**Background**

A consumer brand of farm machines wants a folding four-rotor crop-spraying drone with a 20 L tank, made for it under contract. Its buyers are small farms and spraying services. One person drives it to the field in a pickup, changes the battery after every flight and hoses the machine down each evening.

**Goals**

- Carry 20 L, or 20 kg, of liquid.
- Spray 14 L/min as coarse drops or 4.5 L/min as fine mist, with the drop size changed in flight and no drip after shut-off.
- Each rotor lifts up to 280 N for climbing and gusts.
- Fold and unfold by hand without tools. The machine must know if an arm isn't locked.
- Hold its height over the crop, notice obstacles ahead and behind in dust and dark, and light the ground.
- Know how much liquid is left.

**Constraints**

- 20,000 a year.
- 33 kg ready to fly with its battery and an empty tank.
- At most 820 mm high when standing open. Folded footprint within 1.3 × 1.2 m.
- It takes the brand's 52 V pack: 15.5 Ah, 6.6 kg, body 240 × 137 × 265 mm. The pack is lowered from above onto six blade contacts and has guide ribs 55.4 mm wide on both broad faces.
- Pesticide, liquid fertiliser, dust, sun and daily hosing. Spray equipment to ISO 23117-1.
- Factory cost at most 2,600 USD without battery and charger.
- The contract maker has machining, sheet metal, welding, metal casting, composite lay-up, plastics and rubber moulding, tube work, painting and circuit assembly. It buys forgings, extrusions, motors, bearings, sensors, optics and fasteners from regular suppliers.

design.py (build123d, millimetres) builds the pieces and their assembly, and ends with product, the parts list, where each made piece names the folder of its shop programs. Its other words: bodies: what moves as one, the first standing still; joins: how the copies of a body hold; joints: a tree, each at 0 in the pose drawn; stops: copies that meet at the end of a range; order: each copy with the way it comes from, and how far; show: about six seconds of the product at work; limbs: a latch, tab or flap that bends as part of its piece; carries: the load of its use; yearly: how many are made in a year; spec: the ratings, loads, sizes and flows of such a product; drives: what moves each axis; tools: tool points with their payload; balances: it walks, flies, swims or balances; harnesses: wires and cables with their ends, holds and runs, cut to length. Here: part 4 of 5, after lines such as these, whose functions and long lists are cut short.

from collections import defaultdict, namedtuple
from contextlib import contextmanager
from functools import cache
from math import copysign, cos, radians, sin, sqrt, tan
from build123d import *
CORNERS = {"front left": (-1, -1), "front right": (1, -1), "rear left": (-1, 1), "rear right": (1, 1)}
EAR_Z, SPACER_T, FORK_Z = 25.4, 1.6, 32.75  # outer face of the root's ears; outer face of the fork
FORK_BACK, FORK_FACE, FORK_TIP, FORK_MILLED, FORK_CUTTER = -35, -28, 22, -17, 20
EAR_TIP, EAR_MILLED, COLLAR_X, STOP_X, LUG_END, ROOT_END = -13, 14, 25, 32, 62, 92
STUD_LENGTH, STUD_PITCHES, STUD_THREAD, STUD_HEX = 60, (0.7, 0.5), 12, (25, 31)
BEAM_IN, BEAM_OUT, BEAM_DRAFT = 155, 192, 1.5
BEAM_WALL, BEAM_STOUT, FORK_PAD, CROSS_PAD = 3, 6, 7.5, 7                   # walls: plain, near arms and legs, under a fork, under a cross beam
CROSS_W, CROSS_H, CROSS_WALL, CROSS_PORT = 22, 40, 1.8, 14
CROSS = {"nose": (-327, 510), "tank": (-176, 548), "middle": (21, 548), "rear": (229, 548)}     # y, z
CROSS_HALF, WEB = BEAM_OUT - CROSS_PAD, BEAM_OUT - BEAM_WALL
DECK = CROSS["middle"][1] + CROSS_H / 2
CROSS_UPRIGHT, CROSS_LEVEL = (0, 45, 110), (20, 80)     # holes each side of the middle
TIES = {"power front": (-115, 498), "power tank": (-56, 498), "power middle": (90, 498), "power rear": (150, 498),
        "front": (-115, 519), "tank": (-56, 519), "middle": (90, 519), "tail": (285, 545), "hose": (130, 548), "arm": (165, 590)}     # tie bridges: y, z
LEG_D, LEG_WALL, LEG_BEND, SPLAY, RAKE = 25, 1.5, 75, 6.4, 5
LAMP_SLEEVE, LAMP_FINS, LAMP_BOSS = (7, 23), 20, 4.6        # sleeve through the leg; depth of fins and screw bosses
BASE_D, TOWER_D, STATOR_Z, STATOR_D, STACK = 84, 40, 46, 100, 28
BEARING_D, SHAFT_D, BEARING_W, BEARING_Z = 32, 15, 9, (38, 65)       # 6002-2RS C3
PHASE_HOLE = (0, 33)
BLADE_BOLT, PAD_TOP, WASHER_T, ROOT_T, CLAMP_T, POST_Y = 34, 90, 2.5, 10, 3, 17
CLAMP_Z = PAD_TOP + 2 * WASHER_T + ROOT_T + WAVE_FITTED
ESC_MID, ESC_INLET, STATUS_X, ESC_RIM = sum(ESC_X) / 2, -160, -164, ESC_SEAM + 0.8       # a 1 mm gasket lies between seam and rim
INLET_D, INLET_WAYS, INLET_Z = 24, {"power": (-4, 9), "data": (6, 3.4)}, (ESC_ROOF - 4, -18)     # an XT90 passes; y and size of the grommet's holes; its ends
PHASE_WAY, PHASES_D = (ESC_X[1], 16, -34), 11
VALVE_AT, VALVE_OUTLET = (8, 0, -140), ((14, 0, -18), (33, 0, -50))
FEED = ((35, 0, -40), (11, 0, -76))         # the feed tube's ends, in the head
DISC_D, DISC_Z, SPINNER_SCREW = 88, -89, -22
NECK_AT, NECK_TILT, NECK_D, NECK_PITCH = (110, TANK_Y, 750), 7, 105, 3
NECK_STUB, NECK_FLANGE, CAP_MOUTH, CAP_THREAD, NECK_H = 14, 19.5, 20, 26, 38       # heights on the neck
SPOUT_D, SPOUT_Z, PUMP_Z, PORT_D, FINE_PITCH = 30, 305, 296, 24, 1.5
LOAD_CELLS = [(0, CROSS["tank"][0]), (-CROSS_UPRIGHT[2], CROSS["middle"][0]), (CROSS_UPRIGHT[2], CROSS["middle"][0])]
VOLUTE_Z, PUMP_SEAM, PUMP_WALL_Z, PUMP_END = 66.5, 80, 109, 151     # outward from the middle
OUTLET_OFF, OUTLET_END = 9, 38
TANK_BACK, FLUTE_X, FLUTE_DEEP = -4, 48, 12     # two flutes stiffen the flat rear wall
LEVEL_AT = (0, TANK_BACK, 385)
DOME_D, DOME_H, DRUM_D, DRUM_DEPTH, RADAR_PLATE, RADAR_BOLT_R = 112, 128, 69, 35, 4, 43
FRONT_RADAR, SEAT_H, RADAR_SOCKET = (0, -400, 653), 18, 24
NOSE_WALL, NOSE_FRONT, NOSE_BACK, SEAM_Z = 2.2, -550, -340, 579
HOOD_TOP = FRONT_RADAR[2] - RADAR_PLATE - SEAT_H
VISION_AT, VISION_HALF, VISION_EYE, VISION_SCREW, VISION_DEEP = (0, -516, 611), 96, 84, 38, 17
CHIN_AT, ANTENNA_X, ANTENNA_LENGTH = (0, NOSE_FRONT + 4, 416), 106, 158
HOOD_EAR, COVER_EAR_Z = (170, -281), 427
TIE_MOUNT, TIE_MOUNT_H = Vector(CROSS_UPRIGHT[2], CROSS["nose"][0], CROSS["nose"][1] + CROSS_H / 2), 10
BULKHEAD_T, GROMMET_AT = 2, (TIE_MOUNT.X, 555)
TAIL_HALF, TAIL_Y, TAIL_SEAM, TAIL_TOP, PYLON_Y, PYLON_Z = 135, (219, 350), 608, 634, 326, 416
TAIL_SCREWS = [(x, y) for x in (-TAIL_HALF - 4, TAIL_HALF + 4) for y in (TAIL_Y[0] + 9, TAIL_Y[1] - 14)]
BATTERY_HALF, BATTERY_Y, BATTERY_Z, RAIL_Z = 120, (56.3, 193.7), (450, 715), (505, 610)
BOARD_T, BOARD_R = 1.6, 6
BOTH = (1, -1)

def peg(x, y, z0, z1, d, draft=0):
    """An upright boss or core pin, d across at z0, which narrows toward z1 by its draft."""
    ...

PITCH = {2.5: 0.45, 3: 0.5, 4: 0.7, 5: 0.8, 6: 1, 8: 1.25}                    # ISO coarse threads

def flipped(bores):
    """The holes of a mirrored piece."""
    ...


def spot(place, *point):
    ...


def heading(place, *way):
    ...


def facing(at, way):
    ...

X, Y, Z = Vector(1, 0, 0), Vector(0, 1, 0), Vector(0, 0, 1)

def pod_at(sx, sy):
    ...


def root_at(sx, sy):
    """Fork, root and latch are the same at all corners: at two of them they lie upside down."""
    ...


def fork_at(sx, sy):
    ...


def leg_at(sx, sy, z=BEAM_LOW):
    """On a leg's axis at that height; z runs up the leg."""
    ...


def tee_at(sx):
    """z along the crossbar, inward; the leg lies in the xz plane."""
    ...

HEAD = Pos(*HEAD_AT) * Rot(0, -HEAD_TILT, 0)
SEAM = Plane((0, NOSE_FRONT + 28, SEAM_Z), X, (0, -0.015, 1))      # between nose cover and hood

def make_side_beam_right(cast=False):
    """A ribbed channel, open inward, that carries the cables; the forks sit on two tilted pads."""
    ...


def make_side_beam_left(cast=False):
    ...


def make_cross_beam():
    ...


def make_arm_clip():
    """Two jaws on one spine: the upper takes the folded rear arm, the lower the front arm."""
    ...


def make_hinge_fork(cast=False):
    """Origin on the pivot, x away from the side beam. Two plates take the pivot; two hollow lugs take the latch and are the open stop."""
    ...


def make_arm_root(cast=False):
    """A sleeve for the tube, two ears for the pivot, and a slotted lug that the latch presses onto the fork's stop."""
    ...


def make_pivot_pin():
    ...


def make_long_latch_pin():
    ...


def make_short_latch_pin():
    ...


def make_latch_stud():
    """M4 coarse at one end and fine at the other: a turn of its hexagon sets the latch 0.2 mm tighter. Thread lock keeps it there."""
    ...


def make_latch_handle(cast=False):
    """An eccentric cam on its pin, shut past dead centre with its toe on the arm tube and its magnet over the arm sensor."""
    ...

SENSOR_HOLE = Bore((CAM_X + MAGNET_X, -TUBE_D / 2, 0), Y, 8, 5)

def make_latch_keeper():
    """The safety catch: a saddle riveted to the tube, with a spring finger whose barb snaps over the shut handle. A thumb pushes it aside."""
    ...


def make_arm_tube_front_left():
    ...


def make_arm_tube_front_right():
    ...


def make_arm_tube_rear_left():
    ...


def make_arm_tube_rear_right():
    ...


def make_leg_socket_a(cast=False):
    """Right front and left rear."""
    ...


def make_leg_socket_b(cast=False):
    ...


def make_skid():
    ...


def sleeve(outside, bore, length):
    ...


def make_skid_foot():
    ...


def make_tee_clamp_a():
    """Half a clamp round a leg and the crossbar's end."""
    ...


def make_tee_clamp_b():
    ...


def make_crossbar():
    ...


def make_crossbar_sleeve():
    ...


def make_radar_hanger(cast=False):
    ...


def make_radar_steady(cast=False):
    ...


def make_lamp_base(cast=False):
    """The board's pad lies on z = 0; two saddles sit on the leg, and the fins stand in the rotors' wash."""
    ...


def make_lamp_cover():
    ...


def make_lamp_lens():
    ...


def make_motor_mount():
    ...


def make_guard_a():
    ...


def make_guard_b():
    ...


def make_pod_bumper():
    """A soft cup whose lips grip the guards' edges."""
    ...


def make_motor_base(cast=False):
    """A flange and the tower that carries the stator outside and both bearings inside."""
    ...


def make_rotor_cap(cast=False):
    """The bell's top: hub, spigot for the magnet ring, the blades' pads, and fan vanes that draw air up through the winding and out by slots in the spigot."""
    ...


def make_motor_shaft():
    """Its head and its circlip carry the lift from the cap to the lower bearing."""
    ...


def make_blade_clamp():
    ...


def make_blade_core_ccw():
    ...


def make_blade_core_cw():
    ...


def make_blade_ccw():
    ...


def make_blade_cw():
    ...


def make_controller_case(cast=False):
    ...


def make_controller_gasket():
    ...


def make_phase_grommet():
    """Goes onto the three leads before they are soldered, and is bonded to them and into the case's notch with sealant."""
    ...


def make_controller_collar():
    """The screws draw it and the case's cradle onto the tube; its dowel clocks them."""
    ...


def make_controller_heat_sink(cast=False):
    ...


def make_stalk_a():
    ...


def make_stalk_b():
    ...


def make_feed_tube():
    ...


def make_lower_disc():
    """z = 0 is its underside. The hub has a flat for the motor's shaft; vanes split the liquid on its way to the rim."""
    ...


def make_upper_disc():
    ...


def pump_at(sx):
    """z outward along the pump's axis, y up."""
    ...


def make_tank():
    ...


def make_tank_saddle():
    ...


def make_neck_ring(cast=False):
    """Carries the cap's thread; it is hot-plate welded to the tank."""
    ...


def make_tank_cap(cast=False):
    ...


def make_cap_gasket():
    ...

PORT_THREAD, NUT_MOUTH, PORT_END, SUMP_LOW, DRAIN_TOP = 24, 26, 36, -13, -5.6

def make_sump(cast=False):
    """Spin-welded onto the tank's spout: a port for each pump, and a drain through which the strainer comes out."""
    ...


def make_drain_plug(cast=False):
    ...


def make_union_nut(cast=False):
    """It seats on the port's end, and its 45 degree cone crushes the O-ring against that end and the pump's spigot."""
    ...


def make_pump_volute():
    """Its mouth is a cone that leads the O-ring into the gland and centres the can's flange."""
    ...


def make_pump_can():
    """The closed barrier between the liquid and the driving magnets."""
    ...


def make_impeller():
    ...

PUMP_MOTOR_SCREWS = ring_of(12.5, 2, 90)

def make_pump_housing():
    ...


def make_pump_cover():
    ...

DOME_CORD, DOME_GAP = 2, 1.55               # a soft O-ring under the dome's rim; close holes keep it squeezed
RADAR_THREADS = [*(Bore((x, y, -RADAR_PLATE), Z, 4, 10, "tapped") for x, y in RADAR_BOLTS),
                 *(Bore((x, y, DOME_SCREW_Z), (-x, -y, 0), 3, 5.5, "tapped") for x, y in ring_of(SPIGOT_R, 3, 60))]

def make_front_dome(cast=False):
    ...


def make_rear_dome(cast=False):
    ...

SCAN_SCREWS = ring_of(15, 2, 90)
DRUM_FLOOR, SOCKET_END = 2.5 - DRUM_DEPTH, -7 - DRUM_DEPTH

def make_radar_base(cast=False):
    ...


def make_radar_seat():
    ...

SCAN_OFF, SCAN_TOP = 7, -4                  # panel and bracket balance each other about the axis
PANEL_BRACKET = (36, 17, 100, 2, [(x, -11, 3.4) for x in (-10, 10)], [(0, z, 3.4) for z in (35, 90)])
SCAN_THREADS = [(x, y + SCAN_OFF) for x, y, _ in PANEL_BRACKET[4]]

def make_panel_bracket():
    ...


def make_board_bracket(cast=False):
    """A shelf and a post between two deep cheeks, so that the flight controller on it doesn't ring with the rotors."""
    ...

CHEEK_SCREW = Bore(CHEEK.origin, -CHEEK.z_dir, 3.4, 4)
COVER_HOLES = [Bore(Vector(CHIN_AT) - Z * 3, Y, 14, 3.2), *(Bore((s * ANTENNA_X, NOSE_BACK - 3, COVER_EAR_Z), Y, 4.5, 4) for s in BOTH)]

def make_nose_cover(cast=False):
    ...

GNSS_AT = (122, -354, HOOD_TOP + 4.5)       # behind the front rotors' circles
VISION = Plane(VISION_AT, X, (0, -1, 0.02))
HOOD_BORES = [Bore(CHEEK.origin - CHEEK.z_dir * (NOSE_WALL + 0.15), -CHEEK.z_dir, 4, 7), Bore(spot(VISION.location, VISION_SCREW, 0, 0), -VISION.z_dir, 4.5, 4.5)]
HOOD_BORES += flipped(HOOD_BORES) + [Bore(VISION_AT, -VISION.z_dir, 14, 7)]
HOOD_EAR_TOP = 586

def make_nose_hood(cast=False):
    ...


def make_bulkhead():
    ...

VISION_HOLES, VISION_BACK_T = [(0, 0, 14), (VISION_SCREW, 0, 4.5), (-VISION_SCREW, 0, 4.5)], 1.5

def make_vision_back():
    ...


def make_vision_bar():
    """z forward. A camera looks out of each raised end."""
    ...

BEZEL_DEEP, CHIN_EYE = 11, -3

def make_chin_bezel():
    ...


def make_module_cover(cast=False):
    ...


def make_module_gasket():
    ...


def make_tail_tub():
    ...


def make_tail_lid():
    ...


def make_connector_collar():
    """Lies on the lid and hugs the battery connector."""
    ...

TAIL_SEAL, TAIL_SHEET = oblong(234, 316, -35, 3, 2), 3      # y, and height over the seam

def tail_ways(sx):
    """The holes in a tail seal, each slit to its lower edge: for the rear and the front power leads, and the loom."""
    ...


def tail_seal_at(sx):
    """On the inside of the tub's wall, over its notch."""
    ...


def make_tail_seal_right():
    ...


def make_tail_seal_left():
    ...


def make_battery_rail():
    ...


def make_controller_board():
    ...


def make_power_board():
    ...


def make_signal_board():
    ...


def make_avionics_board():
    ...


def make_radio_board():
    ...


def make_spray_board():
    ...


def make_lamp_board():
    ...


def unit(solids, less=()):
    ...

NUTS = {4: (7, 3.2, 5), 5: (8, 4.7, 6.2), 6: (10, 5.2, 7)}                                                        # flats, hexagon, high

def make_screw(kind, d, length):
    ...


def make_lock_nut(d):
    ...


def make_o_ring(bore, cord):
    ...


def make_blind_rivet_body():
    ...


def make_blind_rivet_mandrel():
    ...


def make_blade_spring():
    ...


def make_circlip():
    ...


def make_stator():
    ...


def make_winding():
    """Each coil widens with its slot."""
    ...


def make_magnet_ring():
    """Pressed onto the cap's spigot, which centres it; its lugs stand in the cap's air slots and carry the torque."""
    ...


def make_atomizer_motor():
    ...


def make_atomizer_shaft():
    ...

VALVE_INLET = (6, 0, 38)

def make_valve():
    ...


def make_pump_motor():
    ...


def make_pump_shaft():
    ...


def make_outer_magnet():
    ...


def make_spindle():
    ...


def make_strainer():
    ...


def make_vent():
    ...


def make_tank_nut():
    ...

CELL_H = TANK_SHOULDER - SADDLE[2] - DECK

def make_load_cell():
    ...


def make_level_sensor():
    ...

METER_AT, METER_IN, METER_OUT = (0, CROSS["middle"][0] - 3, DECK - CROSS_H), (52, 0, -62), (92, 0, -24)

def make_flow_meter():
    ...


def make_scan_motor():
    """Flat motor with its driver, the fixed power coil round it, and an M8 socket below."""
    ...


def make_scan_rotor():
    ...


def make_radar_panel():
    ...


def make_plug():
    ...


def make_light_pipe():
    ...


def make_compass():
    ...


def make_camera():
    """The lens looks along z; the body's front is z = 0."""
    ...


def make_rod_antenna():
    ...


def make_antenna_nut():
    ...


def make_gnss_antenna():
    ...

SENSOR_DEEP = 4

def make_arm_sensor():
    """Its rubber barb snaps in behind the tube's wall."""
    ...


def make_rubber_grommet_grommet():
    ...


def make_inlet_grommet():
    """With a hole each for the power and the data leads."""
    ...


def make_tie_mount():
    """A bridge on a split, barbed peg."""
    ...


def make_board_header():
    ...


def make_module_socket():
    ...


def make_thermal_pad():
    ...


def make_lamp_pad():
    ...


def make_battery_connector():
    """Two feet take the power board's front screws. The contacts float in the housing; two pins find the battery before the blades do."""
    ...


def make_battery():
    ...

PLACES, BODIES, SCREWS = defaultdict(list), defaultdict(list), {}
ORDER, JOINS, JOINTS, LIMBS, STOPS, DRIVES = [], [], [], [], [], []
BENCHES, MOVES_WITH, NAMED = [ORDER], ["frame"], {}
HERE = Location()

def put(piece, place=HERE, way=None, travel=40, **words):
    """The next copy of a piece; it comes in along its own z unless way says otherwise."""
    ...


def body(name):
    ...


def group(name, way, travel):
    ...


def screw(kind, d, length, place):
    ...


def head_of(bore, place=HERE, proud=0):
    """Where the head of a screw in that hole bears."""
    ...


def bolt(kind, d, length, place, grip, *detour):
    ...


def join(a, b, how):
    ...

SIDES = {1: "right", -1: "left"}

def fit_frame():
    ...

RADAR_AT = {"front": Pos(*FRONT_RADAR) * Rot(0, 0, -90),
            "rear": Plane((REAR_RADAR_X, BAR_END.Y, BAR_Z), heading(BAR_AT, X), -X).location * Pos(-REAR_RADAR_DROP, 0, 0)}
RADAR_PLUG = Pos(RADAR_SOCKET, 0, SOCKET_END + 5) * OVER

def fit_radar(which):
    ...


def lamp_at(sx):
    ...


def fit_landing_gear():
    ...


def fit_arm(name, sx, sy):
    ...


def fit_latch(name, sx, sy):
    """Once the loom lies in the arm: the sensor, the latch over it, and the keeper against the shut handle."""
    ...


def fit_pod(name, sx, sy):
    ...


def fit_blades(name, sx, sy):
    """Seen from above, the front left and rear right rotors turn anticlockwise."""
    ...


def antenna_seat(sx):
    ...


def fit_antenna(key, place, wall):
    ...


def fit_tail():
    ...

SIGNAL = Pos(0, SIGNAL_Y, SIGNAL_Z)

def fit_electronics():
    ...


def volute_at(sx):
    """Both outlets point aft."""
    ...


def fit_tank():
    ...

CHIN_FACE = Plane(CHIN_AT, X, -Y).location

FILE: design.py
def fit_covers():
    with group("hood", Z, 70):
        hood = put("Nose hood")
        for b in (HOOD_BORES[0], *flipped(HOOD_BORES[:1])):
            join(put("Hood insert", head_of(b), travel=8), hood, "press")       # melted in
        for sx in BOTH:
            NAMED["gnss", sx] = put("Positioning antenna", Pos(sx * GNSS_AT[0], GNSS_AT[1], GNSS_AT[2] - NOSE_WALL), -Z, 70)
            join(NAMED["gnss", sx], hood, "glue")
        bar = VISION.location * Pos(0, 0, VISION_BACK_T)
        put("Vision back", VISION.location)
        with group("vision bar", VISION.z_dir, 30):
            housing = put("Vision bar", bar)
            for sx in BOTH:
                NAMED["eye", sx] = put("Camera", bar * Pos(sx * VISION_EYE, 0, VISION_DEEP - 1.8), -VISION.z_dir)
                join(NAMED["eye", sx], housing, "glue")
        for s in BOTH:
            bolt("Button screw", 4, 20, bar * Pos(s * VISION_SCREW, 0, 11), 11 + VISION_BACK_T + NOSE_WALL)
        put("Radar seat", Pos(*FRONT_RADAR[:2], HOOD_TOP))
        with group("front radar", Z, 50):
            fit_radar("front")
        for b in RADAR_THREADS[:4]:
            screw("Button screw", 4, 30, head_of(b, RADAR_AT["front"], SEAT_H + NOSE_WALL))
    for s in BOTH:
        screw("Button screw", 4, 20, Pos(s * HOOD_EAR[0], HOOD_EAR[1], HOOD_EAR_TOP))
    with group("nose cover", -heading(SEAM.location, Y), 220):
        cover = put("Nose cover")
        for sx in BOTH:
            fit_antenna(("antenna", sx, -1), antenna_seat(sx), NOSE_WALL)
        with group("chin camera", -Y, 20):
            bezel = put("Chin bezel", CHIN_FACE)
            NAMED["eye", 0] = put("Camera", CHIN_FACE * Pos(0, CHIN_EYE, BEZEL_DEEP - 2), Y, 20)
        join(NAMED["eye", 0], bezel, "glue")
        join(bezel, cover, "weld")
    for b in (CHEEK_SCREW, *flipped([CHEEK_SCREW])):
        screw("Button screw", 3, 6, head_of(b))
    for b in COVER_HOLES[1:]:
        bolt("Button screw", 4, 12, head_of(b), 3 + BULKHEAD_T)
    for sx, side in SIDES.items():
        NAMED["tail seal", sx] = put(f"Tail seal {side}", tail_seal_at(sx), Z)
        join(NAMED["tail seal", sx], NAMED["tub"], "glue")
    lid = put("Tail lid", travel=70)
    join(put("Connector collar", Pos(0, 0, TAIL_TOP)), lid, "glue")
    for x, y in TAIL_SCREWS:
        screw("Tapping screw", 2.9, 9.5, Pos(x, y, TAIL_SEAM + 3))


fit_frame()
fit_landing_gear()
for corner, signs in CORNERS.items():
    fit_arm(corner, *signs)
fit_tail()
fit_electronics()
for corner, signs in CORNERS.items():
    fit_latch(corner, *signs)
    fit_pod(corner, *signs)
fit_tank()
fit_covers()
for corner, signs in CORNERS.items():
    fit_blades(corner, *signs)
with body("battery"):
    put("Battery", travel=320)
JOINTS.append({"name": "battery", "type": "slide", "on": "frame", "moves": "battery", "at": [0, sum(BATTERY_Y) / 2, RAIL_Z[1]], "axis": Z, "range": [0, 320], "comes_out": True})


# ---------------------------------------------------------------- wiring and hoses

# VBAT   52 V, 140 A in hover and 360 A for seconds. Battery (its own main switch is the stop circuit) > blade connector > power board >
#        an XT90 and AWG10 pair to each speed controller, which limits its current by shunts and its rotor to 2800 rpm > three phases to its motor;
#        20 A fuse > XT60 > signal board > a fuse each for pumps and discs
# +33V   2.2 A, converter on the signal board > a fuse each > both lamps, 73 W; the avionics module switches them, and dims them on the ground
# +15V   2.8 A, converter > a fuse each > both radars;  +15VS  0.9 A, converter > valves (switched by the spray module) and flow meter
# +5V    3 A, converter > the three modules and the vision computer; it never leaves the signal board
# +5VS   0.9 A, a converter that limits its current > cameras, compass, arm, level and weight sensors
# Each speed controller has a throttle line of its own. The flight CAN joins them and the modules, with 240 ohms at each controller;
# the sensor CAN joins radars, compass and battery, at 250 kbit/s. Pumps and discs take a PWM signal and return their speed.
# Cameras > USB > vision computer > USB > radio module.

CAN, SENSOR_CAN = ["CANH", "CANL"], ["CAN2H", "CAN2L"]
Lead = namedtuple("Lead", "plug cable d amps nets fuse", defaults=[None])       # {} in a net: the copy that it serves; fuse: rail and amps
LEADS = {"supply": Lead("XT60", "AWG12", None, 15, ["GND", "VBAT"]),
         "battery": Lead("JST GH", "3x0.14 twisted cable", 3.2, 0.1, [*SENSOR_CAN, "GND"]),
         "controller": Lead("JST GH", "4x0.14 twisted cable", INLET_WAYS["data"][1], 0.1, [*CAN, "GND", "THROTTLE{}"]),
         "pump": Lead("Micro-Fit", "4x0.34 cable", 4.8, 2.3, ["VPUMP{}", "GND", "PUMP{}", "PUMP_RPM{}"], ("VBAT", 4)),
         "disc": Lead("Micro-Fit", "4x0.34 cable", 4.8, 3.5, ["VDISC{}", "GND", "DISC{}", "DISC_RPM{}"], ("VBAT", 5)),
         "valve": Lead("JST XH", "2x0.25 cable", 3.2, 0.33, ["+15VS", "VALVE{}"]),
         "lamp": Lead("JST XH", "2x0.25 cable", 3.2, 1.1, ["VLAMP{}", "LAMP"], ("+33V", 2)),
         "radar": Lead("JST XH", "4x0.25 twisted cable", 4.4, 1.5, ["VRADAR{}", "GND", *SENSOR_CAN], ("+15V", 2)),
         "compass": Lead("JST GH", "4x0.14 twisted cable", 3.4, 0.1, ["+5VS", "GND", *SENSOR_CAN]),
         "sensor": Lead("JST GH", "3x0.08 cable", 2.4, 0.01, ["+5VS", "GND", "ARM{}"]),
         "cell": Lead("JST GH", "4x0.08 screened cable", 3, 0.02, ["+5VS", "GND", "LOAD_P", "LOAD_N"]),
         "level": Lead("JST GH", "3x0.08 cable", 2.4, 0.02, ["+5VS", "GND", "LEVEL"]),
         "meter": Lead("JST GH", "4x0.14 cable", 3.4, 0.2, ["+15VS", "GND", "FLOW_L", "FLOW_R"]),
         "camera": Lead("JST GH", "4x0.08 twisted cable", 2.2, 0.2, ["+5VS", "GND", "EYE_DP{}", "EYE_DM{}"]),
         "antenna": Lead("U.FL", "coax RG178", 1.8, 0.1, ["RF{}", "GND"]),      # its plug passes the antenna's hole and nut
         "gnss": Lead("SMA", "coax RG178", 1.8, 0.02, ["GNSS{}", "GND"])}
SOCKET_ROWS = {1: ["rear right sensor", "front right sensor", "right cell", "rear right controller", "front right controller", "front cell", "right valve", "right lamp", "meter",
                   "right disc", "right pump", "compass", "rear radar", "right camera", "supply", "front right antenna", "rear right antenna", "right gnss"],
               -1: ["rear left sensor", "front left sensor", "left cell", "rear left controller", "front left controller", "level", "left valve", "left lamp", "battery",
                    "left disc", "left pump", "chin camera", "front radar", "left camera", "left gnss", "front left antenna", "rear left antenna"]}
Socket = namedtuple("Socket", "ref x y lead nets")


def signal_socket(name, sx, k):
    *whose, kind = name.split()
    tag = "_" + "".join(word[0] for word in whose).upper()
    return Socket(f"J{20 - 10 * sx + k}", sx * (94 + 15 * (k % 3)), 28 - 18 * (k // 3), LEADS[kind], [net.format(tag) for net in LEADS[kind].nets])


SOCKETS = {name: signal_socket(name, sx, k) for sx, names in SOCKET_ROWS.items() for k, name in enumerate(names)}
POWER_SOCKETS = {(1, 1): ("J2", -12), (1, -1): ("J3", 14), (-1, 1): ("J4", -12), (-1, -1): ("J5", 14)}      # by corner: reference, y on the board
MODULE_BUS = ["+5V", "+5V", "GND", "GND", *CAN]
MODULE_PINS = {"radio": MODULE_BUS + ["VIDEO_DP", "VIDEO_DM", "+5V", "+5V"] + [net for tag in ("FL", "RL", "FR", "RR") for net in ("GND", "GND", f"RF_{tag}", "GND", "GND")],
               "avionics": MODULE_BUS + [f"{net}_{tag}" for net in ("ARM", "THROTTLE") for tag in ("FL", "RL", "FR", "RR")]
                           + ["LAMP_ON", "GND", "CAN2_TX", "CAN2_RX", "VISION_TX", "VISION_RX", *(f"FIX_{way}_{tag}" for tag in "LR" for way in ("TX", "RX"))],
               "spray": MODULE_BUS + [f"{net}_{tag}" for net in ("PUMP", "PUMP_RPM", "DISC", "DISC_RPM", "VALVE_ON", "FLOW") for tag in "LR"] + ["LOAD_P", "LOAD_N", "LEVEL", "GND", "+5VS", "GND"]}

HARNESSES = []
BULLETS_AT = (-12, 33, -19)     # 6 mm gold bullets, in the guard beside the motor mount
HOVER_AMPS, PHASE_AMPS, HOSE_D, PUMP_HOSE_D, LOOM_D = 31, 38, 8, 12, {1: 17, -1: 13.8}


class Harness(dict):
    def __init__(self, name, after):
        super().__init__(name=name.capitalize(), after=after, ends={}, holds={}, runs=[], wires=[], cables=[])
        HARNESSES.append(self)

    def end(self, key, on, by, place, at, out, **words):
        self["ends"][key] = {"on": on, "by": by, "at": spot(place, at), "out": heading(place, out), **words}
        return key

    def plug(self, key, on, ref, **words):
        self["ends"][key] = {"board": on, "ref": ref, **words}
        return key

    def hold(self, key, at, along, **words):
        self["holds"][key] = {"at": at, "along": along, **words}
        return key

    def tie(self, name, sx, d):
        wall = BEAM_OUT - BEAM_STOUT if name == "tail" else WEB
        return self.hold(f"{SIDES[sx]} {name} tie", (sx * (wall - d / 2 - 0.3), *TIES[name]), Y, tie=f"Side beam {SIDES[sx]}-1")

    def along_beam(self, last, sx, d, *ties, **words):
        for a, b in zip(ties, ties[1:]):
            last = self.run(last, abs(TIES[a][0] - TIES[b][0]) + 0.3, self.tie(b, sx, d), **words)
        return last

    def run(self, *via, **words):
        """From an end or hold, with its free length and the points that it is led by, to the next."""
        self["runs"].append({"via": via, **words})
        return via[-1]

    def serve(self, name):
        """The plug on the signal board, and the cable from it to the end of that name."""
        ref, x, y, lead, nets = SOCKETS[name]
        plug, keyed = f"{name} plug", "coloured housing, lead length"
        if "board" in self["ends"].get(name, ()):
            nets = [net if net == plain else f"{net}>{plain.format('')}" for net, plain in zip(nets, lead.nets)]
        cable, cores = {"kind": lead.cable, "d": lead.d, "from": plug, "to": name}, cores_of(lead, nets)
        if lead.plug == "SMA":      # the jack's mouth stands 9.5 high
            self["cables"].append(cable)
            return self.end(plug, "Signal board-1", lead.plug, SIGNAL, (x, y, BOARD_T + 4), Z, keyed=keyed)
        if lead.plug == "U.FL":
            self["cables"].append(cable)
            return self.plug(plug, "Signal board-1", ref, keyed=keyed, exit=Y if "rear" in name else -Y)
        if lead.d:
            self["cables"].append(cable | {"cores": cores})
        else:
            self["wires"] += [[net, f"{plug}.{k}", f"{name}.{k}", f"{lead.cable} {colour} silicone", amps] for net, k, _, colour, amps in cores]
        return self.plug(plug, "Signal board-1", ref, keyed=keyed)

    def hose(self, d, start, end, kind="black PU hose"):
        self["cables"].append({"kind": kind, "d": d, "from": start, "to": end})


def cores_of(lead, nets):
    signals = iter(("white", "yellow", "green"))
    colours = ["black" if net == "GND" else "red" if k == 0 and "CAN" not in net or net == "VBAT" else next(signals) for k, net in enumerate(nets)]
    return [[net, str(k), str(k), colour, lead.amps if k < 3 else 0.02] for k, (net, colour) in enumerate(zip(nets, colours), 1)]


def through_arm(sx, sy, high, lane):
    """Through the fork's window and past the pivot, so far above the axis; then along its own lane of the tube."""
    fork, root = fork_at(sx, sy), root_at(sx, sy)
    hinge_way = [point + Z * high for point in (spot(fork, FORK_BACK - 8, -22, 0), spot(fork, -12, -19, 0), spot(root, STOP_X + 10, 0, 0))]
    return hinge_way + [spot(pod_at(sx, sy), p) for p in ((-500, sx * sy * lane[0] / 2, high), (-380, lane[0], high), (-260, *lane))]


def at_inlet(loom, name, way, **words):
    """The grommet in the speed controller's roof grips the lead."""
    pod = pod_at(*CORNERS[name])
    return loom.hold(f"{name} inlet", spot(pod, ESC_INLET, INLET_WAYS[way][0], sum(INLET_Z) / 2), heading(pod, Z), by=NAMED["inlet", name], **words)


def at_tail(loom, sx, way):
    y, z, _ = tail_ways(sx)[way]
    seal = tail_seal_at(sx)
    return loom.hold("tail seal", spot(seal, y, z, TAIL_SHEET / 2), heading(seal, Z), by=NAMED["tail seal", sx], after=NAMED["tail seal", sx])


def on_leg(loom, name, sx, sy, z, d):
    """A tie on the leg's inner side."""
    leg = leg_at(sx, sy, z)
    return loom.hold(name, spot(leg, -sx * (LEG_D + d + 0.4) / 2, 0, 0), heading(leg, Z), tie=NAMED["skid", sx])


def wire_motor(name, sx, sy):
    """Both heavy leads are soldered to the speed controller's board on the bench, and only plugged on the aircraft."""
    pod, controller, at = pod_at(sx, sy), NAMED["controller", name], lambda x, y, z: (sx * x, y, z)
    fitted, lane = f"@{name} controller", INLET_WAYS["power"][0]
    loom = Harness(f"{name} power", fitted)
    last = loom.run(loom.plug("socket", "Power board-1", POWER_SOCKETS[sx, sy][0], keyed="lead length"), 37, at_tail(loom, sx, sy))
    if sy < 0:
        last = loom.run(last, 230, at(158, 284, 570), at(161, 272, 530), at(161, 245, 500), at(164, 212, 497), loom.tie("power rear", sx, 9))
        last = loom.along_beam(last, sx, 9, "power rear", "power middle", "power tank", "power front")
    bend = [at(160, -175, 505), at(146, -225, 522)] * (sy < 0)
    last = loom.run(last, 762 if sy < 0 else 634, *bend, *through_arm(sx, sy, -9, (-6, -6)), spot(pod, ESC_INLET - 20, lane, 0), at_inlet(loom, name, "power"))
    loom.run(last, 24, loom.plug("pads", controller, "J1", out=heading(pod, Z), after=controller))
    loom["wires"] = [["PACK>VBAT", "socket.2", "pads.2", "AWG10 red silicone", HOVER_AMPS], ["GND", "socket.1", "pads.1", "AWG10 black silicone", HOVER_AMPS]]

    leads, tails = Harness(f"{name} phases", fitted), Harness(f"{name} motor leads", fitted)
    for loom, other, out in ((leads, tails, -X), (tails, leads, X)):
        loom.end("bullets", NAMED["mount", name], "bullet", pod, BULLETS_AT, out, row=heading(pod, Y), pitch=7.5, mm2=6, amps=100, mates=f"{other['name']}.bullets")
    outlet = leads.hold("outlet", spot(pod, Vector(PHASE_WAY) - X * 1.9), heading(pod, X), by=NAMED["outlet", name])
    leads.run(leads.plug("pads", controller, "J2", out=heading(pod, 1, 0, 0.4), after=controller), 66, outlet, 51, "bullets")
    winding = tails.end("winding", NAMED["winding", name], "lead", pod, (*PHASE_HOLE, STATOR_Z - 4), -Z, row=heading(pod, X))
    tails.run("bullets", 98, spot(pod, 24, 34, -4), spot(pod, 6, 34, 14), winding)
    for loom, end in ((leads, "pads"), (tails, "winding")):
        loom["wires"] = [[phase, f"{end}.{k}", f"bullets.{k}", "AWG10 black silicone", PHASE_AMPS] for k, phase in enumerate("UVW", 1)]


def wire_arm(loom, name, start, length, *bend):
    """Over the hinge to the latch's sensor and the speed controller; returns the breakout in the tube."""
    sx, sy = CORNERS[name]
    root, pod, high = root_at(sx, sy), pod_at(sx, sy), 3 - 3 * sy
    way = through_arm(sx, sy, high, (9, -2))
    fork = loom.run(start, length, *bend, *way[:3], loom.hold(f"{name} breakout", spot(root, 95, 0, 0) + Z * high, heading(root, X)))
    sensor = loom.end(f"{name} sensor", NAMED["sensor", name], "JST GH 3", head_of(SENSOR_HOLE, root), (0, 0, -SENSOR_DEEP), -Z, row=heading(root, X))
    loom.run(fork, 53, sensor)
    inlet = loom.run(fork, 435, *way[3:], spot(pod, ESC_INLET - 18, 8, 0), at_inlet(loom, name, "data", after=NAMED["inlet", name]))
    loom.run(inlet, 18, loom.plug(f"{name} controller", NAMED["controller", name], "J3"))
    return fork


def wire_stalk(loom, sx, start):
    side, pod = SIDES[sx], pod_at(sx, 1)
    way, fitted = lambda y: [spot(pod, p) for p in ((0, y, 2), (34, y, -22), (27, y, -70))], {"after": f"@rear {side} stalk", "row": heading(pod, X)}
    fork = loom.run(start, 485, spot(pod, -400, -8, 3), spot(pod, ESC_INLET, -13, 3), loom.hold("stalk breakout", spot(pod, -100, 0, -4), heading(pod, X)))
    loom.run(fork, 253, *way(10), loom.end(f"{side} valve", NAMED["valve", sx], "JST PA 2", pod * Pos(*VALVE_AT), (8, 11, 22), Z, **fitted))
    loom.run(fork, 392, *way(-10), spot(pod, -11.5, -8, -135), loom.end(f"{side} disc", NAMED["spinner", sx], "Micro-Fit 2x2", pod * HEAD, (0, 0, -6), Z, **fitted))


def wire_pump(loom, sx, start):
    """The motor's own short lead plugs into the loom behind the tank."""
    name, pair = f"{SIDES[sx]} pump", (sx * 112, TANK_BACK + 10, 415)
    lead = Harness(f"{name} lead", NAMED["pump", sx])
    loom.run(start, 104, (sx * 110, 24, 500), loom.end(name, "Tank-1", "M8 4", HERE, pair, Z, mates=f"{lead['name']}.plug", after="@cap"))
    lead.run(lead.end("plug", "Tank-1", "M8 4", HERE, pair, -Z, mates=f"{loom['name']}.{name}", after="@cap"), 130,
             lead.end("motor", NAMED["pump", sx], "lead", pump_at(sx), (sx * 17.5, 0, PUMP_WALL_Z + 4.5), sx * X))
    pump = LEADS["pump"]
    lead["cables"].append({"kind": pump.cable, "d": pump.d, "from": "plug", "to": "motor", "cores": cores_of(pump, SOCKETS[name].nets)})


def wire_side(sx):
    side, at, (beam_y, beam_z) = SIDES[sx], lambda x, y, z: (sx * x, y, z), CROSS["middle"]
    loom = Harness(f"{side} loom", NAMED["last board screw"])
    way_in = TIE_MOUNT.Z + TIE_MOUNT_H + LOOM_D[sx] / 2 + 0.2
    fan = loom.hold("fan", at(TIE_MOUNT.X, NOSE_BACK - 18, way_in + 3), Y)
    nose = loom.run(fan, 31, loom.hold("nose tie", at(TIE_MOUNT.X, TIE_MOUNT.Y, way_in), Y, tie=NAMED["tie mount", sx]))
    front = loom.run(nose, 237, at(136, -225, 524), at(141, -185, 517), loom.tie("front", sx, LOOM_D[sx] + 1), cover="braid")
    tank = loom.along_beam(front, sx, LOOM_D[sx] + 1, "front", "tank", cover="braid")
    middle = loom.along_beam(tank, sx, LOOM_D[sx] - 1, "tank", "middle", cover="braid")
    tail = loom.run(middle, 220, at(153, 212, 516), at(155, 245, 518), loom.tie("tail", sx, 10), cover="braid")
    upper = loom.run(middle, 120, at(170, 128, 560), loom.tie("arm", sx, 9))
    beam = loom.run(tank, 104, loom.hold("beam tie", at(135, beam_y + 6, beam_z - CROSS_H / 2 - 4), X, tie=NAMED["cross", "middle"]))

    wire_arm(loom, f"front {side}", nose, 312)
    wire_stalk(loom, sx, wire_arm(loom, f"rear {side}", upper, 268, at(158, 196, 594), at(152, 220, 602), at(166, 246, 608)))
    leg = loom.run(nose, 215, at(125, -280, 520), at(145, -315, 470), on_leg(loom, "lamp tie", sx, -1, 405, 3.2))
    loom.run(leg, 76, at(177, -360, 377), loom.plug(f"{side} lamp", NAMED["lamp", sx], "J1", out=heading(lamp_at(sx), Y)))
    wire_pump(loom, sx, beam)
    loom.run(middle, 185, at(160, 55, 545), at(172, 40, 583), load_cell_end(loom, f"{side} cell", 2 + (sx > 0), sx * X))
    antenna = loom.end(f"rear {side} antenna", NAMED["antenna", sx, 1], "lead", HERE, at(ANTENNA_X + 4, PYLON_Y, PYLON_Z + 9), Z)
    seal = loom.run(tail, 110, at(172, 322, 570), at_tail(loom, sx, "loom"))
    loom.run(seal, 205, at(108, 312, 592), antenna)
    loom.run(seal, 130, at(70, 303, 614), loom.plug(*(("supply", "Power board-1", "J6") if sx > 0 else ("battery", "Power board-1", "J7"))))
    if sx > 0:
        loom.run(nose, 185, load_cell_end(loom, "front cell", 1, -Y))
        loom.run(beam, 63, loom.end("meter", "Flow meter-1", "lead", Pos(*METER_AT), (74, 8, -10), X))
        high = loom.run(tail, 199, at(162, 318, 540), at(146, 312, 495), at(161, 320, 445), on_leg(loom, "upper leg tie", sx, 1, 405, 7))
        low = loom.run(high, 143, on_leg(loom, "lower leg tie", sx, 1, 265, 7))
        loom.run(low, 46, loom.end("compass", "Compass-1", "lead", tee_at(sx), (26, 7, 26), X))
        loom.run(low, 165, (185, 343, 200), (170, 338, 152), radar_end(loom, "rear"))
    else:
        loom.run(beam, 220, at(95, 38, 490), at(40, 44, 410), loom.end("level", "Level sensor-1", "M5 3", facing(LEVEL_AT, Y), (0, 0, 6), Z, after="@cap"))
    for name in [name for name in loom["ends"] if name in SOCKETS]:
        loom.run(fan, round(112 - 0.85 * SOCKETS[name].y), loom.serve(name))


def load_cell_end(loom, name, number, out):
    return loom.end(name, f"Load cell-{number}", "M5 4", Pos(*LOAD_CELLS[number - 1], DECK + 20), out * 11, out, after="@cap")


def radar_end(loom, which):
    return loom.end(f"{which} radar", NAMED["scan", which], "M8 4", RADAR_AT[which] * RADAR_PLUG, (0, 0, 28), Z, drawn=NAMED["plug", which])


def wire_nose():
    """Leads of what the hood and the nose cover carry."""
    def lead(name, length, after, on, place, at, out, *way):
        loom = Harness(name, after)
        loom.run(loom.serve(name), length, *way, loom.end(name, on, "lead", place, at, out))

    bar = VISION.location * Pos(0, 0, VISION_BACK_T)
    for sx, side in SIDES.items():
        lead(f"{side} camera", 285, "@cap", NAMED["eye", sx], bar, (sx * (VISION_EYE - 7.5), 0, VISION_DEEP - 6.4), -sx * X,
             *(spot(bar, sx * x, y, z) for x, y, z in ((25, -15, -45), (3, 0, -5), (15, 3, 7), (VISION_SCREW, 8.6, 6))))
        lead(f"{side} gnss", 215, "@cap", NAMED["gnss", sx], HERE, (sx * GNSS_AT[0], GNSS_AT[1] - 16, GNSS_AT[2] - NOSE_WALL - 8), -Z)
        lead(f"front {side} antenna", 105, "@hood", NAMED["antenna", sx, -1], antenna_seat(sx), (0, 0, -9), -Z, (sx * 95, -516, 505))
    lead("chin camera", 200, "@hood", NAMED["eye", 0], CHIN_FACE, (0, CHIN_EYE, BEZEL_DEEP - 8), -Z, (-60, -515, 500), (0, -518, 450))
    loom = Harness("front radar", "@cap")
    loom.run(loom.serve("front radar"), 190, radar_end(loom, "front"))
    for which, place in RADAR_AT.items():
        loom = Harness(f"{which} radar panel", NAMED["panel", which])
        coil = loom.end("coil", NAMED["scan rotor", which], "lead", place, (0, -13.5, SCAN_TOP), Z)
        loom.run(coil, 33, loom.end("panel", NAMED["panel", which], "JST GH 4", place, (0, SCAN_OFF - 14, 24), -Y, row=heading(place, X)))
        loom["wires"] = [[net, f"coil.{k}", f"panel.{k}", f"AWG26 {colour}", min(amps, 0.9)] for net, k, _, colour, amps in cores_of(LEADS["radar"], ["+15V", "GND", *SENSOR_CAN])]


def lay_hoses(sx):
    side, pod, meter, at = SIDES[sx], pod_at(sx, 1), Pos(*METER_AT), lambda x, y, z: (sx * x, y, z)
    valve, outlet = pod * Pos(*VALVE_AT), Vector(VALVE_OUTLET[1])
    line = Harness(f"{side} pump hose", "@cap")
    line.run(line.end("pump", NAMED["volute", sx], "fitting", volute_at(sx), (OUTLET_END, -OUTLET_OFF, VOLUTE_Z), X), 206 + OUTLET_OFF * sx,
             line.end("meter", "Flow meter-1", "fitting", meter, at(*METER_IN), -Z))
    line.hose(PUMP_HOSE_D, "pump", "meter")

    line = Harness(f"{side} arm hose", f"@rear {side} stalk")
    tie = line.run(line.end("meter", "Flow meter-1", "fitting", meter, at(*METER_OUT), sx * X), 175, at(160, 55, 505), line.tie("hose", sx, HOSE_D))
    line.run(tie, 996, at(150, 185, 585), at(146, 218, 612), at(166, 246, 620), *through_arm(sx, 1, 11, (0, 11)), *(spot(pod, p) for p in ((-10, 0, 12), (34, 0, -22), (24, 0, -68))),
             line.end("valve", NAMED["valve", sx], "fitting", valve, VALVE_INLET, Z))
    line.hose(HOSE_D, "meter", "valve")

    line = Harness(f"{side} disc hose", f"@rear {side} disc")
    line.run(line.end("valve", NAMED["valve", sx], "fitting", valve, outlet, outlet - VALVE_OUTLET[0]), 78,
             line.end("feed", NAMED["feed", sx], "fitting", pod * HEAD, FEED[0], Vector(FEED[0]) - FEED[1]))
    line.hose(HOSE_D, "valve", "feed", "clear PU hose")


for corner, signs in CORNERS.items():
    wire_motor(corner, *signs)
for hand in BOTH:
    wire_side(hand)
    lay_hoses(hand)
wire_nose()

# ---------------------------------------------------------------- what each piece is

BLACK, DARK, GREY, MILKY = "#1c1c1e plastic", "#303134 plastic", "#7d858c plastic", "#c9c7c3 plastic"
DARK_PAINT, BLACK_PAINT, CAST, NYLON = "#3a3b3e paint", "#2b2c2e paint", "aluminium A380", "PA6-GF30"
BOLT_STEEL = "bolt steel 23MnB4"        # hardened to class 10.9


def made(material, finish, *names, **words):
    return {name: {"folder": name.lower().replace(" ", "_"), "material": material, "finish": finish, **words} for name in names}


def bought(what, material, finish, grams, *threads):
    return {"bought": what, "material": material, "finish": finish, "grams": grams} | ({"threads": list(threads)} if threads else {})


def thread(d, a, b, male=False, pitch=None):
    return {"male": male, "d": d, "pitch": pitch or PITCH[d], "from": a, "to": b}


ROTOR_MOTOR = "frameless brushless outrunner motor 10028, 36 slots, 42 poles, 59 rpm/V, 52 V, 4600 W"
DISC_MOTOR = "sealed brushless motor 36 x 34 with driver, 52 V 180 W, 14000 rpm"
PUMP_MOTOR = "sealed brushless motor 35 x 38 with driver, 52 V 120 W, 12000 rpm"
SCAN_MOTOR = "flat brushless scan motor with driver and contactless couplers for power and CAN data, 15 V 23 W"
RIVET = "blind rivet 4 x 10, dome, aluminium, grip 5 to 6.5"
COUPLING = "coaxial magnetic coupling 35 mm, 0.3 N m, encapsulated"
PIECES = {
    **made(CAST, DARK_PAINT, "Side beam right", "Side beam left", "Hinge fork", "Arm root", "Latch handle", "Leg socket A", "Leg socket B", "Lamp base",
           "Motor base", "Rotor cap", "Radar base", "Vision bar", "Module cover", "Board bracket"),
    **made(CAST, "#6b6f73 paint", "Controller heat sink", "Radar seat"),
    **made("aluminium 6063-T6", BLACK_PAINT, "Cross beam", "Battery rail", "Motor mount", "Skid", "Crossbar", "Crossbar sleeve"),
    **made("aluminium 7075-T6", BLACK_PAINT, *(f"Arm tube {name}" for name in CORNERS)),
    **made("aluminium 6061-T6", DARK_PAINT, "Blade clamp"),
    **made("aluminium 5052-H32", BLACK_PAINT, "Bulkhead", "Vision back", "Panel bracket"),
    **made("stainless steel 304", "stainless steel", "Feed tube", "Motor shaft"),
    **made(BOLT_STEEL, "zinc steel", "Pivot pin"),
    **made(BOLT_STEEL, "zinc steel", "Long latch pin", threads=[thread(4, X * -3.5, X * 3.5, False, STUD_PITCHES[0])]),
    **made(BOLT_STEEL, "zinc steel", "Short latch pin", threads=[thread(4, X * -3.5, X * 3.5, False, STUD_PITCHES[1])]),
    **made(BOLT_STEEL, "zinc steel", "Latch stud",
           threads=[thread(4, Z * z, Z * (z + STUD_THREAD), True, pitch) for z, pitch in zip((0, STUD_LENGTH - STUD_THREAD), STUD_PITCHES)]),
    **made(NYLON, DARK, "Guard A", "Guard B", "Controller case", "Controller collar", "Stalk A", "Stalk B", "Blade core CCW", "Blade core CW", "Blade CCW", "Blade CW",
           "Tee clamp A", "Tee clamp B", "Radar hanger", "Radar steady", "Pump housing", "Pump cover", "Tank saddle"),
    **made("PA6", BLACK, "Latch keeper"),
    **made("TPU", BLACK, "Arm clip", "Pod bumper", "Phase grommet"),
    **made("PPS-GF40", BLACK, "Pump volute", "Pump can", "Impeller"),
    **made("acetal (POM)", DARK, "Lower disc", "Upper disc"),
    **made("PC-ABS", GREY, "Nose cover", "Nose hood", "Tail tub", "Tail lid"),
    **made("PC-ABS", DARK, "Chin bezel"),
    **made("ASA", GREY, "Front dome", "Rear dome"),
    **made("PC", DARK, "Lamp cover"),
    **made("PC", "#e6e2b4 plastic", "Lamp lens"),
    **made("rubber EPDM", "black rubber", "Skid foot", "Module gasket", "Cap gasket", "Controller gasket", "Connector collar", "Tail seal right", "Tail seal left"),
    **made("silicone", "grey rubber", "Thermal pad", "Lamp pad"),
    **made("FR4", "green", "Controller board", "Power board", "Signal board", "Avionics board", "Radio board", "Spray board", "Lamp board"),
    **made("HDPE", MILKY, "Tank"),
    # Moulded threads are chased on the lathe
    **made("HDPE", MILKY, "Neck ring", threads=[thread(NECK_D, Z * CAP_THREAD, Z * NECK_H, True, NECK_PITCH)]),
    **made("PP", DARK, "Tank cap", threads=[thread(NECK_D, Z * CAP_THREAD, Z * NECK_H, False, NECK_PITCH)]),
    **made("HDPE", "#a9a7a3 plastic", "Sump", threads=[thread(SPOUT_D, Z * (SUMP_LOW + 2), Z * DRAIN_TOP, False, FINE_PITCH),
                                                       *(thread(PORT_D, X * s * PORT_THREAD, X * s * PORT_END, True, FINE_PITCH) for s in BOTH)]),
    **made("PP", BLACK, "Drain plug", threads=[thread(SPOUT_D, Z * SUMP_LOW, Z * (DRAIN_TOP - 0.5), True, FINE_PITCH)]),
    **made("PP", BLACK, "Union nut", threads=[thread(PORT_D, Z * NUT_MOUTH, Z * PORT_END, False, FINE_PITCH)]),
    "Stator": bought(ROTOR_MOTOR, "electrical steel", "blackened steel", 520),
    "Winding": bought(ROTOR_MOTOR, "copper", "copper", 230),
    "Magnet ring": bought(ROTOR_MOTOR, "steel and NdFeB", "#4a4b4e paint", 250),
    "Bearing outer ring": {"bought": "BEARING 6002"},
    "Bearing inner ring": {"bought": "BEARING 6002"},
    "Bearing spacer": bought("ground spacer sleeve 19 x 15.1 x 18", "stainless steel 304", "stainless steel", 15),
    "Circlip": bought("shaft circlip DIN 471 15 x 1, groove 14.3 x 1.1", "stainless spring steel", "stainless steel", 0.7) | {"flexible": True},
    "Blade bush": bought("spacer sleeve 12 x 8.2 x 16", "stainless steel 304", "stainless steel", 7.6),
    "Blade spring": bought("wave spring washer 13 x 24 x 0.3, free height 1.8, 120 N at 1", "stainless spring steel", "stainless steel", 0.8) | {"flexible": True},
    "Blade washer": {"bought": "NYLON M12", "finish": BLACK},
    "Hinge spacer": {"bought": "NYLON M8", "finish": BLACK},
    "Blind rivet": bought(RIVET, "aluminium AlMg3.5", BLACK_PAINT, 0.38) | {"set": True},
    "Blind rivet mandrel": bought(RIVET, "mild steel", "zinc steel", 0.43),
    "Arm magnet": {"bought": "MAGNET 3x3"},
    "Arm sensor": bought("Hall switch in a push-in sleeve for an 8 mm hole, 5 V, with socket", "rubber EPDM", BLACK, 1),
    "Atomizer motor": bought(DISC_MOTOR, "aluminium and steel", BLACK_PAINT, 149, *(thread(4, (0, s * 18, SPINNER_SCREW), (0, s * 12, SPINNER_SCREW)) for s in BOTH)),
    "Atomizer shaft": bought(DISC_MOTOR, "stainless steel", "stainless steel", 11, thread(3, Z * (DISC_Z + 3), Z * (DISC_Z + 10))),
    "Valve": bought("solenoid valve 2/2 for liquids, normally closed, FKM, 8 mm push-in, 15 V 5 W", "PPS", BLACK, 95, *(thread(4, Y * s * 15.8, Y * s * 9) for s in BOTH)),
    "Pump motor": bought(PUMP_MOTOR, "aluminium and steel", BLACK_PAINT, 159, *(thread(3, (x, y, PUMP_WALL_Z), (x, y, PUMP_WALL_Z + 6)) for x, y in PUMP_MOTOR_SCREWS)),
    "Pump shaft": bought(PUMP_MOTOR, "stainless steel", "stainless steel", 6),
    "Outer magnet": bought(COUPLING, "steel and NdFeB", "nickel", 65),
    "Inner magnet": bought(COUPLING, "NdFeB in PPS", BLACK, 15),
    "Spindle": bought("ceramic pump spindle 4 x 28 with thrust head", "alumina", "white plastic", 2),
    "Pump seal": {"bought": "ORING 35x2", "material": "rubber FKM"},
    "Port seal": {"bought": "ORING 15.5x2", "material": "rubber FKM"},
    "Drain seal": {"bought": "ORING 30x2", "material": "rubber FKM"},
    "Dome seal": {"bought": f"ORING 108x{DOME_CORD}", "material": "rubber EPDM 50 Shore A"},
    "Sealing washer": bought("sealing washer 3 x 6 x 1", "rubber EPDM", "black rubber", 0.03),
    "Strainer": bought("tank strainer 20 x 38, 50 mesh, with sealing flange", "rubber EPDM and stainless mesh", "grey rubber", 6),
    "Vent valve": bought("umbrella vent valve for an 8 mm hole", "rubber FKM", "black rubber", 4),
    "Tank rivet nut": bought("blind rivet nut M5, closed end, sealing head", "stainless steel 316", "stainless steel", 4, thread(5, Z * -1.2, Z * 11)) | {"set": True},
    "Load cell": bought("column load cell 30 kg, M5, 350 ohm bridge, with sealed socket", "aluminium", BLACK_PAINT, 45, thread(5, Z * 0, Z * 12), thread(5, Z * CELL_H, Z * (CELL_H + 12), True)),
    "Level sensor": bought("optical liquid level sensor, push-in seal 12 mm, 5 V, with sealed socket", "rubber FKM", BLACK, 8),
    "Flow meter": bought("two-channel electromagnetic flow meter 0.3 to 12 L/min, 15 V", "PPS", BLACK, 210, *(thread(5, (s * CROSS_UPRIGHT[1], 3, 0), (s * CROSS_UPRIGHT[1], 3, -12)) for s in BOTH)),
    "Scan motor": bought(SCAN_MOTOR, "aluminium and steel", BLACK_PAINT, 85, *(thread(3, (x, y, DRUM_FLOOR), (x, y, DRUM_FLOOR + 6)) for x, y in SCAN_SCREWS),
                         thread(8, (RADAR_SOCKET, 0, SOCKET_END), (RADAR_SOCKET, 0, -DRUM_DEPTH), True, 1)),
    "Scan rotor": bought(SCAN_MOTOR, "aluminium and steel", "aluminium", 55, *(thread(3, (x, y, SCAN_TOP), (x, y, SCAN_TOP - 5)) for x, y in SCAN_THREADS)),
    "Radar panel": bought("24 GHz phased-array radar module 72 x 100, 15 V, CAN", "FR4 and aluminium", "#c9a94a paint", 95, *(thread(3, (x, -2, z), (x, -9, z)) for x, z, _ in PANEL_BRACKET[5])),
    "Radar plug": bought("M8 plug, 4 pins, moulded", "TPU", BLACK, 8, thread(8, Z * 0, Z * 5, pitch=1)),
    "Light pipe": bought("press-in light pipe 3 mm", "PC", "white plastic", 0.05),
    "Compass": bought("sealed compass module, CAN, 5 V, self-adhesive", "PBT", DARK, 7),
    "Camera": bought("camera module 15 x 15 with sealed M12 lens, 5 V, USB", "glass and aluminium", "#101012 plastic", 9),
    "Rod antenna": bought("rod antenna 2.4 and 5.8 GHz, M8 stud", "TPU", DARK, 22, thread(8, Z * 0, Z * -9, True)),
    "Hood insert": {"bought": "INSERT M3x4"},
    "Antenna nut": {"bought": "ISO4035 M8"},
    "Positioning antenna": bought("GNSS RTK patch antenna 32 x 52, self-adhesive", "ceramic", "white plastic", 30),
    "Grommet": bought("rubber grommet for a 40 mm hole, 40 x 32, 2 mm panel", "rubber", "black rubber", 6.93) | {"flexible": True},
    "Inlet grommet": bought("split cable grommet for a 24 mm hole, with holes of 9 and 3.4", "rubber EPDM", "black rubber", 4),
    "Vent membrane": bought("self-adhesive pressure vent 8 mm, IP67", "PET", "white plastic", 0.03),
    "Tie mount": bought("push-in cable tie mount for a 5.5 mm hole", "PA6", BLACK, 1.3),
    "Lamp sleeve": bought("spacer sleeve 7 x 4.3 x 23", "aluminium", BLACK_PAINT, 1.5),
    "Board spacer": bought("spacer sleeve 6 x 3.2 x 6", "PA6", BLACK, 0.2),
    "Board header": bought("board-to-board header 2 x 15, 1.27 mm pitch", "LCP", BLACK, 0.5),
    "Module socket": bought("board-to-board socket 2 x 15, 1.27 mm pitch", "LCP", BLACK, 0.5),
    "Battery connector": bought("blind-mate blade battery connector 60 V 250 A, 400 A for 30 s, contacts floating 1.5 mm, with guide and data pins", "PBT and copper", BLACK, 150),
    "Battery": bought("flight battery 14S 52.22 V 15.5 Ah with protection, thermistor, main switch and catch", "PC and lithium cells", DARK, 6600),
    **{f"Lock nut M{d}": {"bought": f"ISO10511 M{d}", "material": "stainless steel A2", "finish": "blackened steel"} for d in NUTS},
    **SCREWS,
}


def copies(name, piece):
    return [place * piece for place in PLACES[name]]


if __name__ == "__main__":
    assembly = Compound(children=[
        *copies("Side beam right", make_side_beam_right()),  # Side beam right
        *copies("Side beam left", make_side_beam_left()),  # Side beam left
        *copies("Hinge fork", make_hinge_fork()),  # Hinge fork
        *copies("Arm root", make_arm_root()),  # Arm root
        *copies("Latch handle", make_latch_handle()),  # Latch handle
        *copies("Leg socket A", make_leg_socket_a()),  # Leg socket A
        *copies("Leg socket B", make_leg_socket_b()),  # Leg socket B
        *copies("Lamp base", make_lamp_base()),  # Lamp base
        *copies("Motor base", make_motor_base()),  # Motor base
        *copies("Rotor cap", make_rotor_cap()),  # Rotor cap
        *copies("Radar base", make_radar_base()),  # Radar base

        *copies("Vision bar", make_vision_bar()),  # Vision bar
        *copies("Module cover", make_module_cover()),  # Module cover
        *copies("Controller heat sink", make_controller_heat_sink()),  # Controller heat sink
        *copies("Radar seat", make_radar_seat()),  # Radar seat
        *copies("Cross beam", make_cross_beam()),  # Cross beam
        *copies("Battery rail", make_battery_rail()),  # Battery rail
        *copies("Motor mount", make_motor_mount()),  # Motor mount
        *copies("Skid", make_skid()),  # Skid
        *copies("Crossbar", make_crossbar()),  # Crossbar
        *copies("Crossbar sleeve", make_crossbar_sleeve()),  # Crossbar sleeve
        *copies("Arm tube front left", make_arm_tube_front_left()),  # Arm tube front left
        *copies("Arm tube front right", make_arm_tube_front_right()),  # Arm tube front right
        *copies("Arm tube rear left", make_arm_tube_rear_left()),  # Arm tube rear left
        *copies("Arm tube rear right", make_arm_tube_rear_right()),  # Arm tube rear right
        *copies("Blade clamp", make_blade_clamp()),  # Blade clamp
        *copies("Bulkhead", make_bulkhead()),  # Bulkhead
        *copies("Vision back", make_vision_back()),  # Vision back
        *copies("Panel bracket", make_panel_bracket()),  # Panel bracket
        *copies("Board bracket", make_board_bracket()),  # Board bracket
        *copies("Feed tube", make_feed_tube()),  # Feed tube
        *copies("Motor shaft", make_motor_shaft()),  # Motor shaft
        *copies("Pivot pin", make_pivot_pin()),  # Pivot pin
        *copies("Long latch pin", make_long_latch_pin()),  # Long latch pin
        *copies("Short latch pin", make_short_latch_pin()),  # Short latch pin
        *copies("Latch stud", make_latch_stud()),  # Latch stud
        *copies("Guard A", make_guard_a()),  # Guard A
        *copies("Guard B", make_guard_b()),  # Guard B
        *copies("Controller case", make_controller_case()),  # Controller case
        *copies("Controller collar", make_controller_collar()),  # Controller collar
        *copies("Stalk A", make_stalk_a()),  # Stalk A
        *copies("Stalk B", make_stalk_b()),  # Stalk B
        *copies("Blade core CCW", make_blade_core_ccw()),  # Blade core CCW
        *copies("Blade core CW", make_blade_core_cw()),  # Blade core CW
        *copies("Blade CCW", make_blade_ccw()),  # Blade CCW
        *copies("Blade CW", make_blade_cw()),  # Blade CW
        *copies("Tee clamp A", make_tee_clamp_a()),  # Tee clamp A
        *copies("Tee clamp B", make_tee_clamp_b()),  # Tee clamp B
        *copies("Radar hanger", make_radar_hanger()),  # Radar hanger
        *copies("Radar steady", make_radar_steady()),  # Radar steady
        *copies("Pump housing", make_pump_housing()),  # Pump housing
        *copies("Pump cover", make_pump_cover()),  # Pump cover
        *copies("Tank saddle", make_tank_saddle()),  # Tank saddle
        *copies("Arm clip", make_arm_clip()),  # Arm clip
        *copies("Pod bumper", make_pod_bumper()),  # Pod bumper
        *copies("Latch keeper", make_latch_keeper()),  # Latch keeper
        *copies("Phase grommet", make_phase_grommet()),  # Phase grommet
        *copies("Pump volute", make_pump_volute()),  # Pump volute
        *copies("Pump can", make_pump_can()),  # Pump can
        *copies("Impeller", make_impeller()),  # Impeller
        *copies("Lower disc", make_lower_disc()),  # Lower disc
        *copies("Upper disc", make_upper_disc()),  # Upper disc
        *copies("Nose cover", make_nose_cover()),  # Nose cover
        *copies("Nose hood", make_nose_hood()),  # Nose hood
        *copies("Tail tub", make_tail_tub()),  # Tail tub
        *copies("Tail lid", make_tail_lid()),  # Tail lid
        *copies("Chin bezel", make_chin_bezel()),  # Chin bezel
        *copies("Front dome", make_front_dome()),  # Front dome
        *copies("Rear dome", make_rear_dome()),  # Rear dome
        *copies("Lamp cover", make_lamp_cover()),  # Lamp cover
        *copies("Lamp lens", make_lamp_lens()),  # Lamp lens
        *copies("Skid foot", make_skid_foot()),  # Skid foot
        *copies("Module gasket", make_module_gasket()),  # Module gasket
        *copies("Cap gasket", make_cap_gasket()),  # Cap gasket
        *copies("Controller gasket", make_controller_gasket()),  # Controller gasket
        *copies("Connector collar", make_connector_collar()),  # Connector collar
        *copies("Tail seal right", make_tail_seal_right()),  # Tail seal right
        *copies("Tail seal left", make_tail_seal_left()),  # Tail seal left
        *copies("Lamp pad", make_lamp_pad()),  # Lamp pad
        *copies("Thermal pad", make_thermal_pad()),  # Thermal pad
        *copies("Controller board", make_controller_board()),  # Controller board
        *copies("Power board", make_power_board()),  # Power board
        *copies("Signal board", make_signal_board()),  # Signal board
        *copies("Avionics board", make_avionics_board()),  # Avionics board
        *copies("Radio board", make_radio_board()),  # Radio board
        *copies("Spray board", make_spray_board()),  # Spray board
        *copies("Lamp board", make_lamp_board()),  # Lamp board
        *copies("Tank", make_tank()),  # Tank
        *copies("Neck ring", make_neck_ring()),  # Neck ring
        *copies("Tank cap", make_tank_cap()),  # Tank cap
        *copies("Sump", make_sump()),  # Sump
        *copies("Drain plug", make_drain_plug()),  # Drain plug
        *copies("Union nut", make_union_nut()),  # Union nut
        *copies("Stator", make_stator()),  # Stator
        *copies("Winding", make_winding()),  # Winding
        *copies("Magnet ring", make_magnet_ring()),  # Magnet ring
        *copies("Bearing outer ring", sleeve(BEARING_D, 20.5, BEARING_W)),  # Bearing outer ring
        *copies("Bearing inner ring", sleeve(20.4, SHAFT_D, BEARING_W)),  # Bearing inner ring
        *copies("Bearing spacer", sleeve(19, SHAFT_D + 0.1, BEARING_Z[1] - BEARING_Z[0] - BEARING_W)),  # Bearing spacer
        *copies("Circlip", make_circlip()),  # Circlip
        *copies("Blade bush", sleeve(12, 8.2, CLAMP_Z - PAD_TOP)),  # Blade bush
        *copies("Blade spring", make_blade_spring()),  # Blade spring
        *copies("Blade washer", sleeve(24, 13, WASHER_T)),  # Blade washer
        *copies("Hinge spacer", sleeve(16, 8.4, SPACER_T)),  # Hinge spacer
        *copies("Blind rivet", make_blind_rivet_body()),  # Blind rivet
        *copies("Blind rivet mandrel", make_blind_rivet_mandrel()),  # Blind rivet mandrel
        *copies("Arm magnet", unit(peg(0, 0, 0, 3, 3))),  # Arm magnet
        *copies("Arm sensor", make_arm_sensor()),  # Arm sensor
        *copies("Atomizer motor", make_atomizer_motor()),  # Atomizer motor
        *copies("Atomizer shaft", make_atomizer_shaft()),  # Atomizer shaft
        *copies("Valve", make_valve()),  # Valve
        *copies("Pump motor", make_pump_motor()),  # Pump motor
        *copies("Pump shaft", make_pump_shaft()),  # Pump shaft
        *copies("Outer magnet", make_outer_magnet()),  # Outer magnet
        *copies("Inner magnet", sleeve(20, 10, 10)),  # Inner magnet
        *copies("Spindle", make_spindle()),  # Spindle
        *copies("Pump seal", make_o_ring(35, 2)),  # Pump seal
        *copies("Port seal", make_o_ring(15.5, 2)),  # Port seal
        *copies("Drain seal", make_o_ring(30, 2)),  # Drain seal
        *copies("Dome seal", make_o_ring(108, DOME_CORD)),  # Dome seal
        *copies("Sealing washer", sleeve(6, 3, 1)),  # Sealing washer
        *copies("Strainer", make_strainer()),  # Strainer
        *copies("Vent valve", make_vent()),  # Vent valve
        *copies("Tank rivet nut", make_tank_nut()),  # Tank rivet nut
        *copies("Load cell", make_load_cell()),  # Load cell
        *copies("Level sensor", make_level_sensor()),  # Level sensor
        *copies("Flow meter", make_flow_meter()),  # Flow meter
        *copies("Scan motor", make_scan_motor()),  # Scan motor
        *copies("Scan rotor", make_scan_rotor()),  # Scan rotor
        *copies("Radar panel", make_radar_panel()),  # Radar panel
        *copies("Radar plug", make_plug()),  # Radar plug
        *copies("Light pipe", make_light_pipe()),  # Light pipe
        *copies("Compass", make_compass()),  # Compass
        *copies("Camera", make_camera()),  # Camera
        *copies("Rod antenna", make_rod_antenna()),  # Rod antenna
        *copies("Hood insert", sleeve(4, 3, -4)),  # Hood insert
        *copies("Antenna nut", make_antenna_nut()),  # Antenna nut
        *copies("Positioning antenna", make_gnss_antenna()),  # Positioning antenna
        *copies("Grommet", make_rubber_grommet_grommet()),  # Grommet
        *copies("Inlet grommet", make_inlet_grommet()),  # Inlet grommet
        *copies("Vent membrane", unit(peg(0, 0, 0, 0.3, 8))),  # Vent membrane
        *copies("Tie mount", make_tie_mount()),  # Tie mount
        *copies("Lamp sleeve", sleeve(LAMP_SLEEVE[0], 4.3, LAMP_SLEEVE[1])),  # Lamp sleeve
        *copies("Board spacer", sleeve(6, 3.2, 6)),  # Board spacer
        *copies("Board header", make_board_header()),  # Board header
        *copies("Module socket", make_module_socket()),  # Module socket
        *copies("Battery connector", make_battery_connector()),  # Battery connector
        *copies("Battery", make_battery()),  # Battery
        *copies("Lock nut M4", make_lock_nut(4)),  # Lock nut M4
        *copies("Lock nut M5", make_lock_nut(5)),  # Lock nut M5
        *copies("Lock nut M6", make_lock_nut(6)),  # Lock nut M6
        *copies("Button screw M3x12", make_screw("Button screw", 3, 12)),  # Button screw M3x12
        *copies("Cap screw M6x25", make_screw("Cap screw", 6, 25)),  # Cap screw M6x25
        *copies("Cap screw M6x20", make_screw("Cap screw", 6, 20)),  # Cap screw M6x20
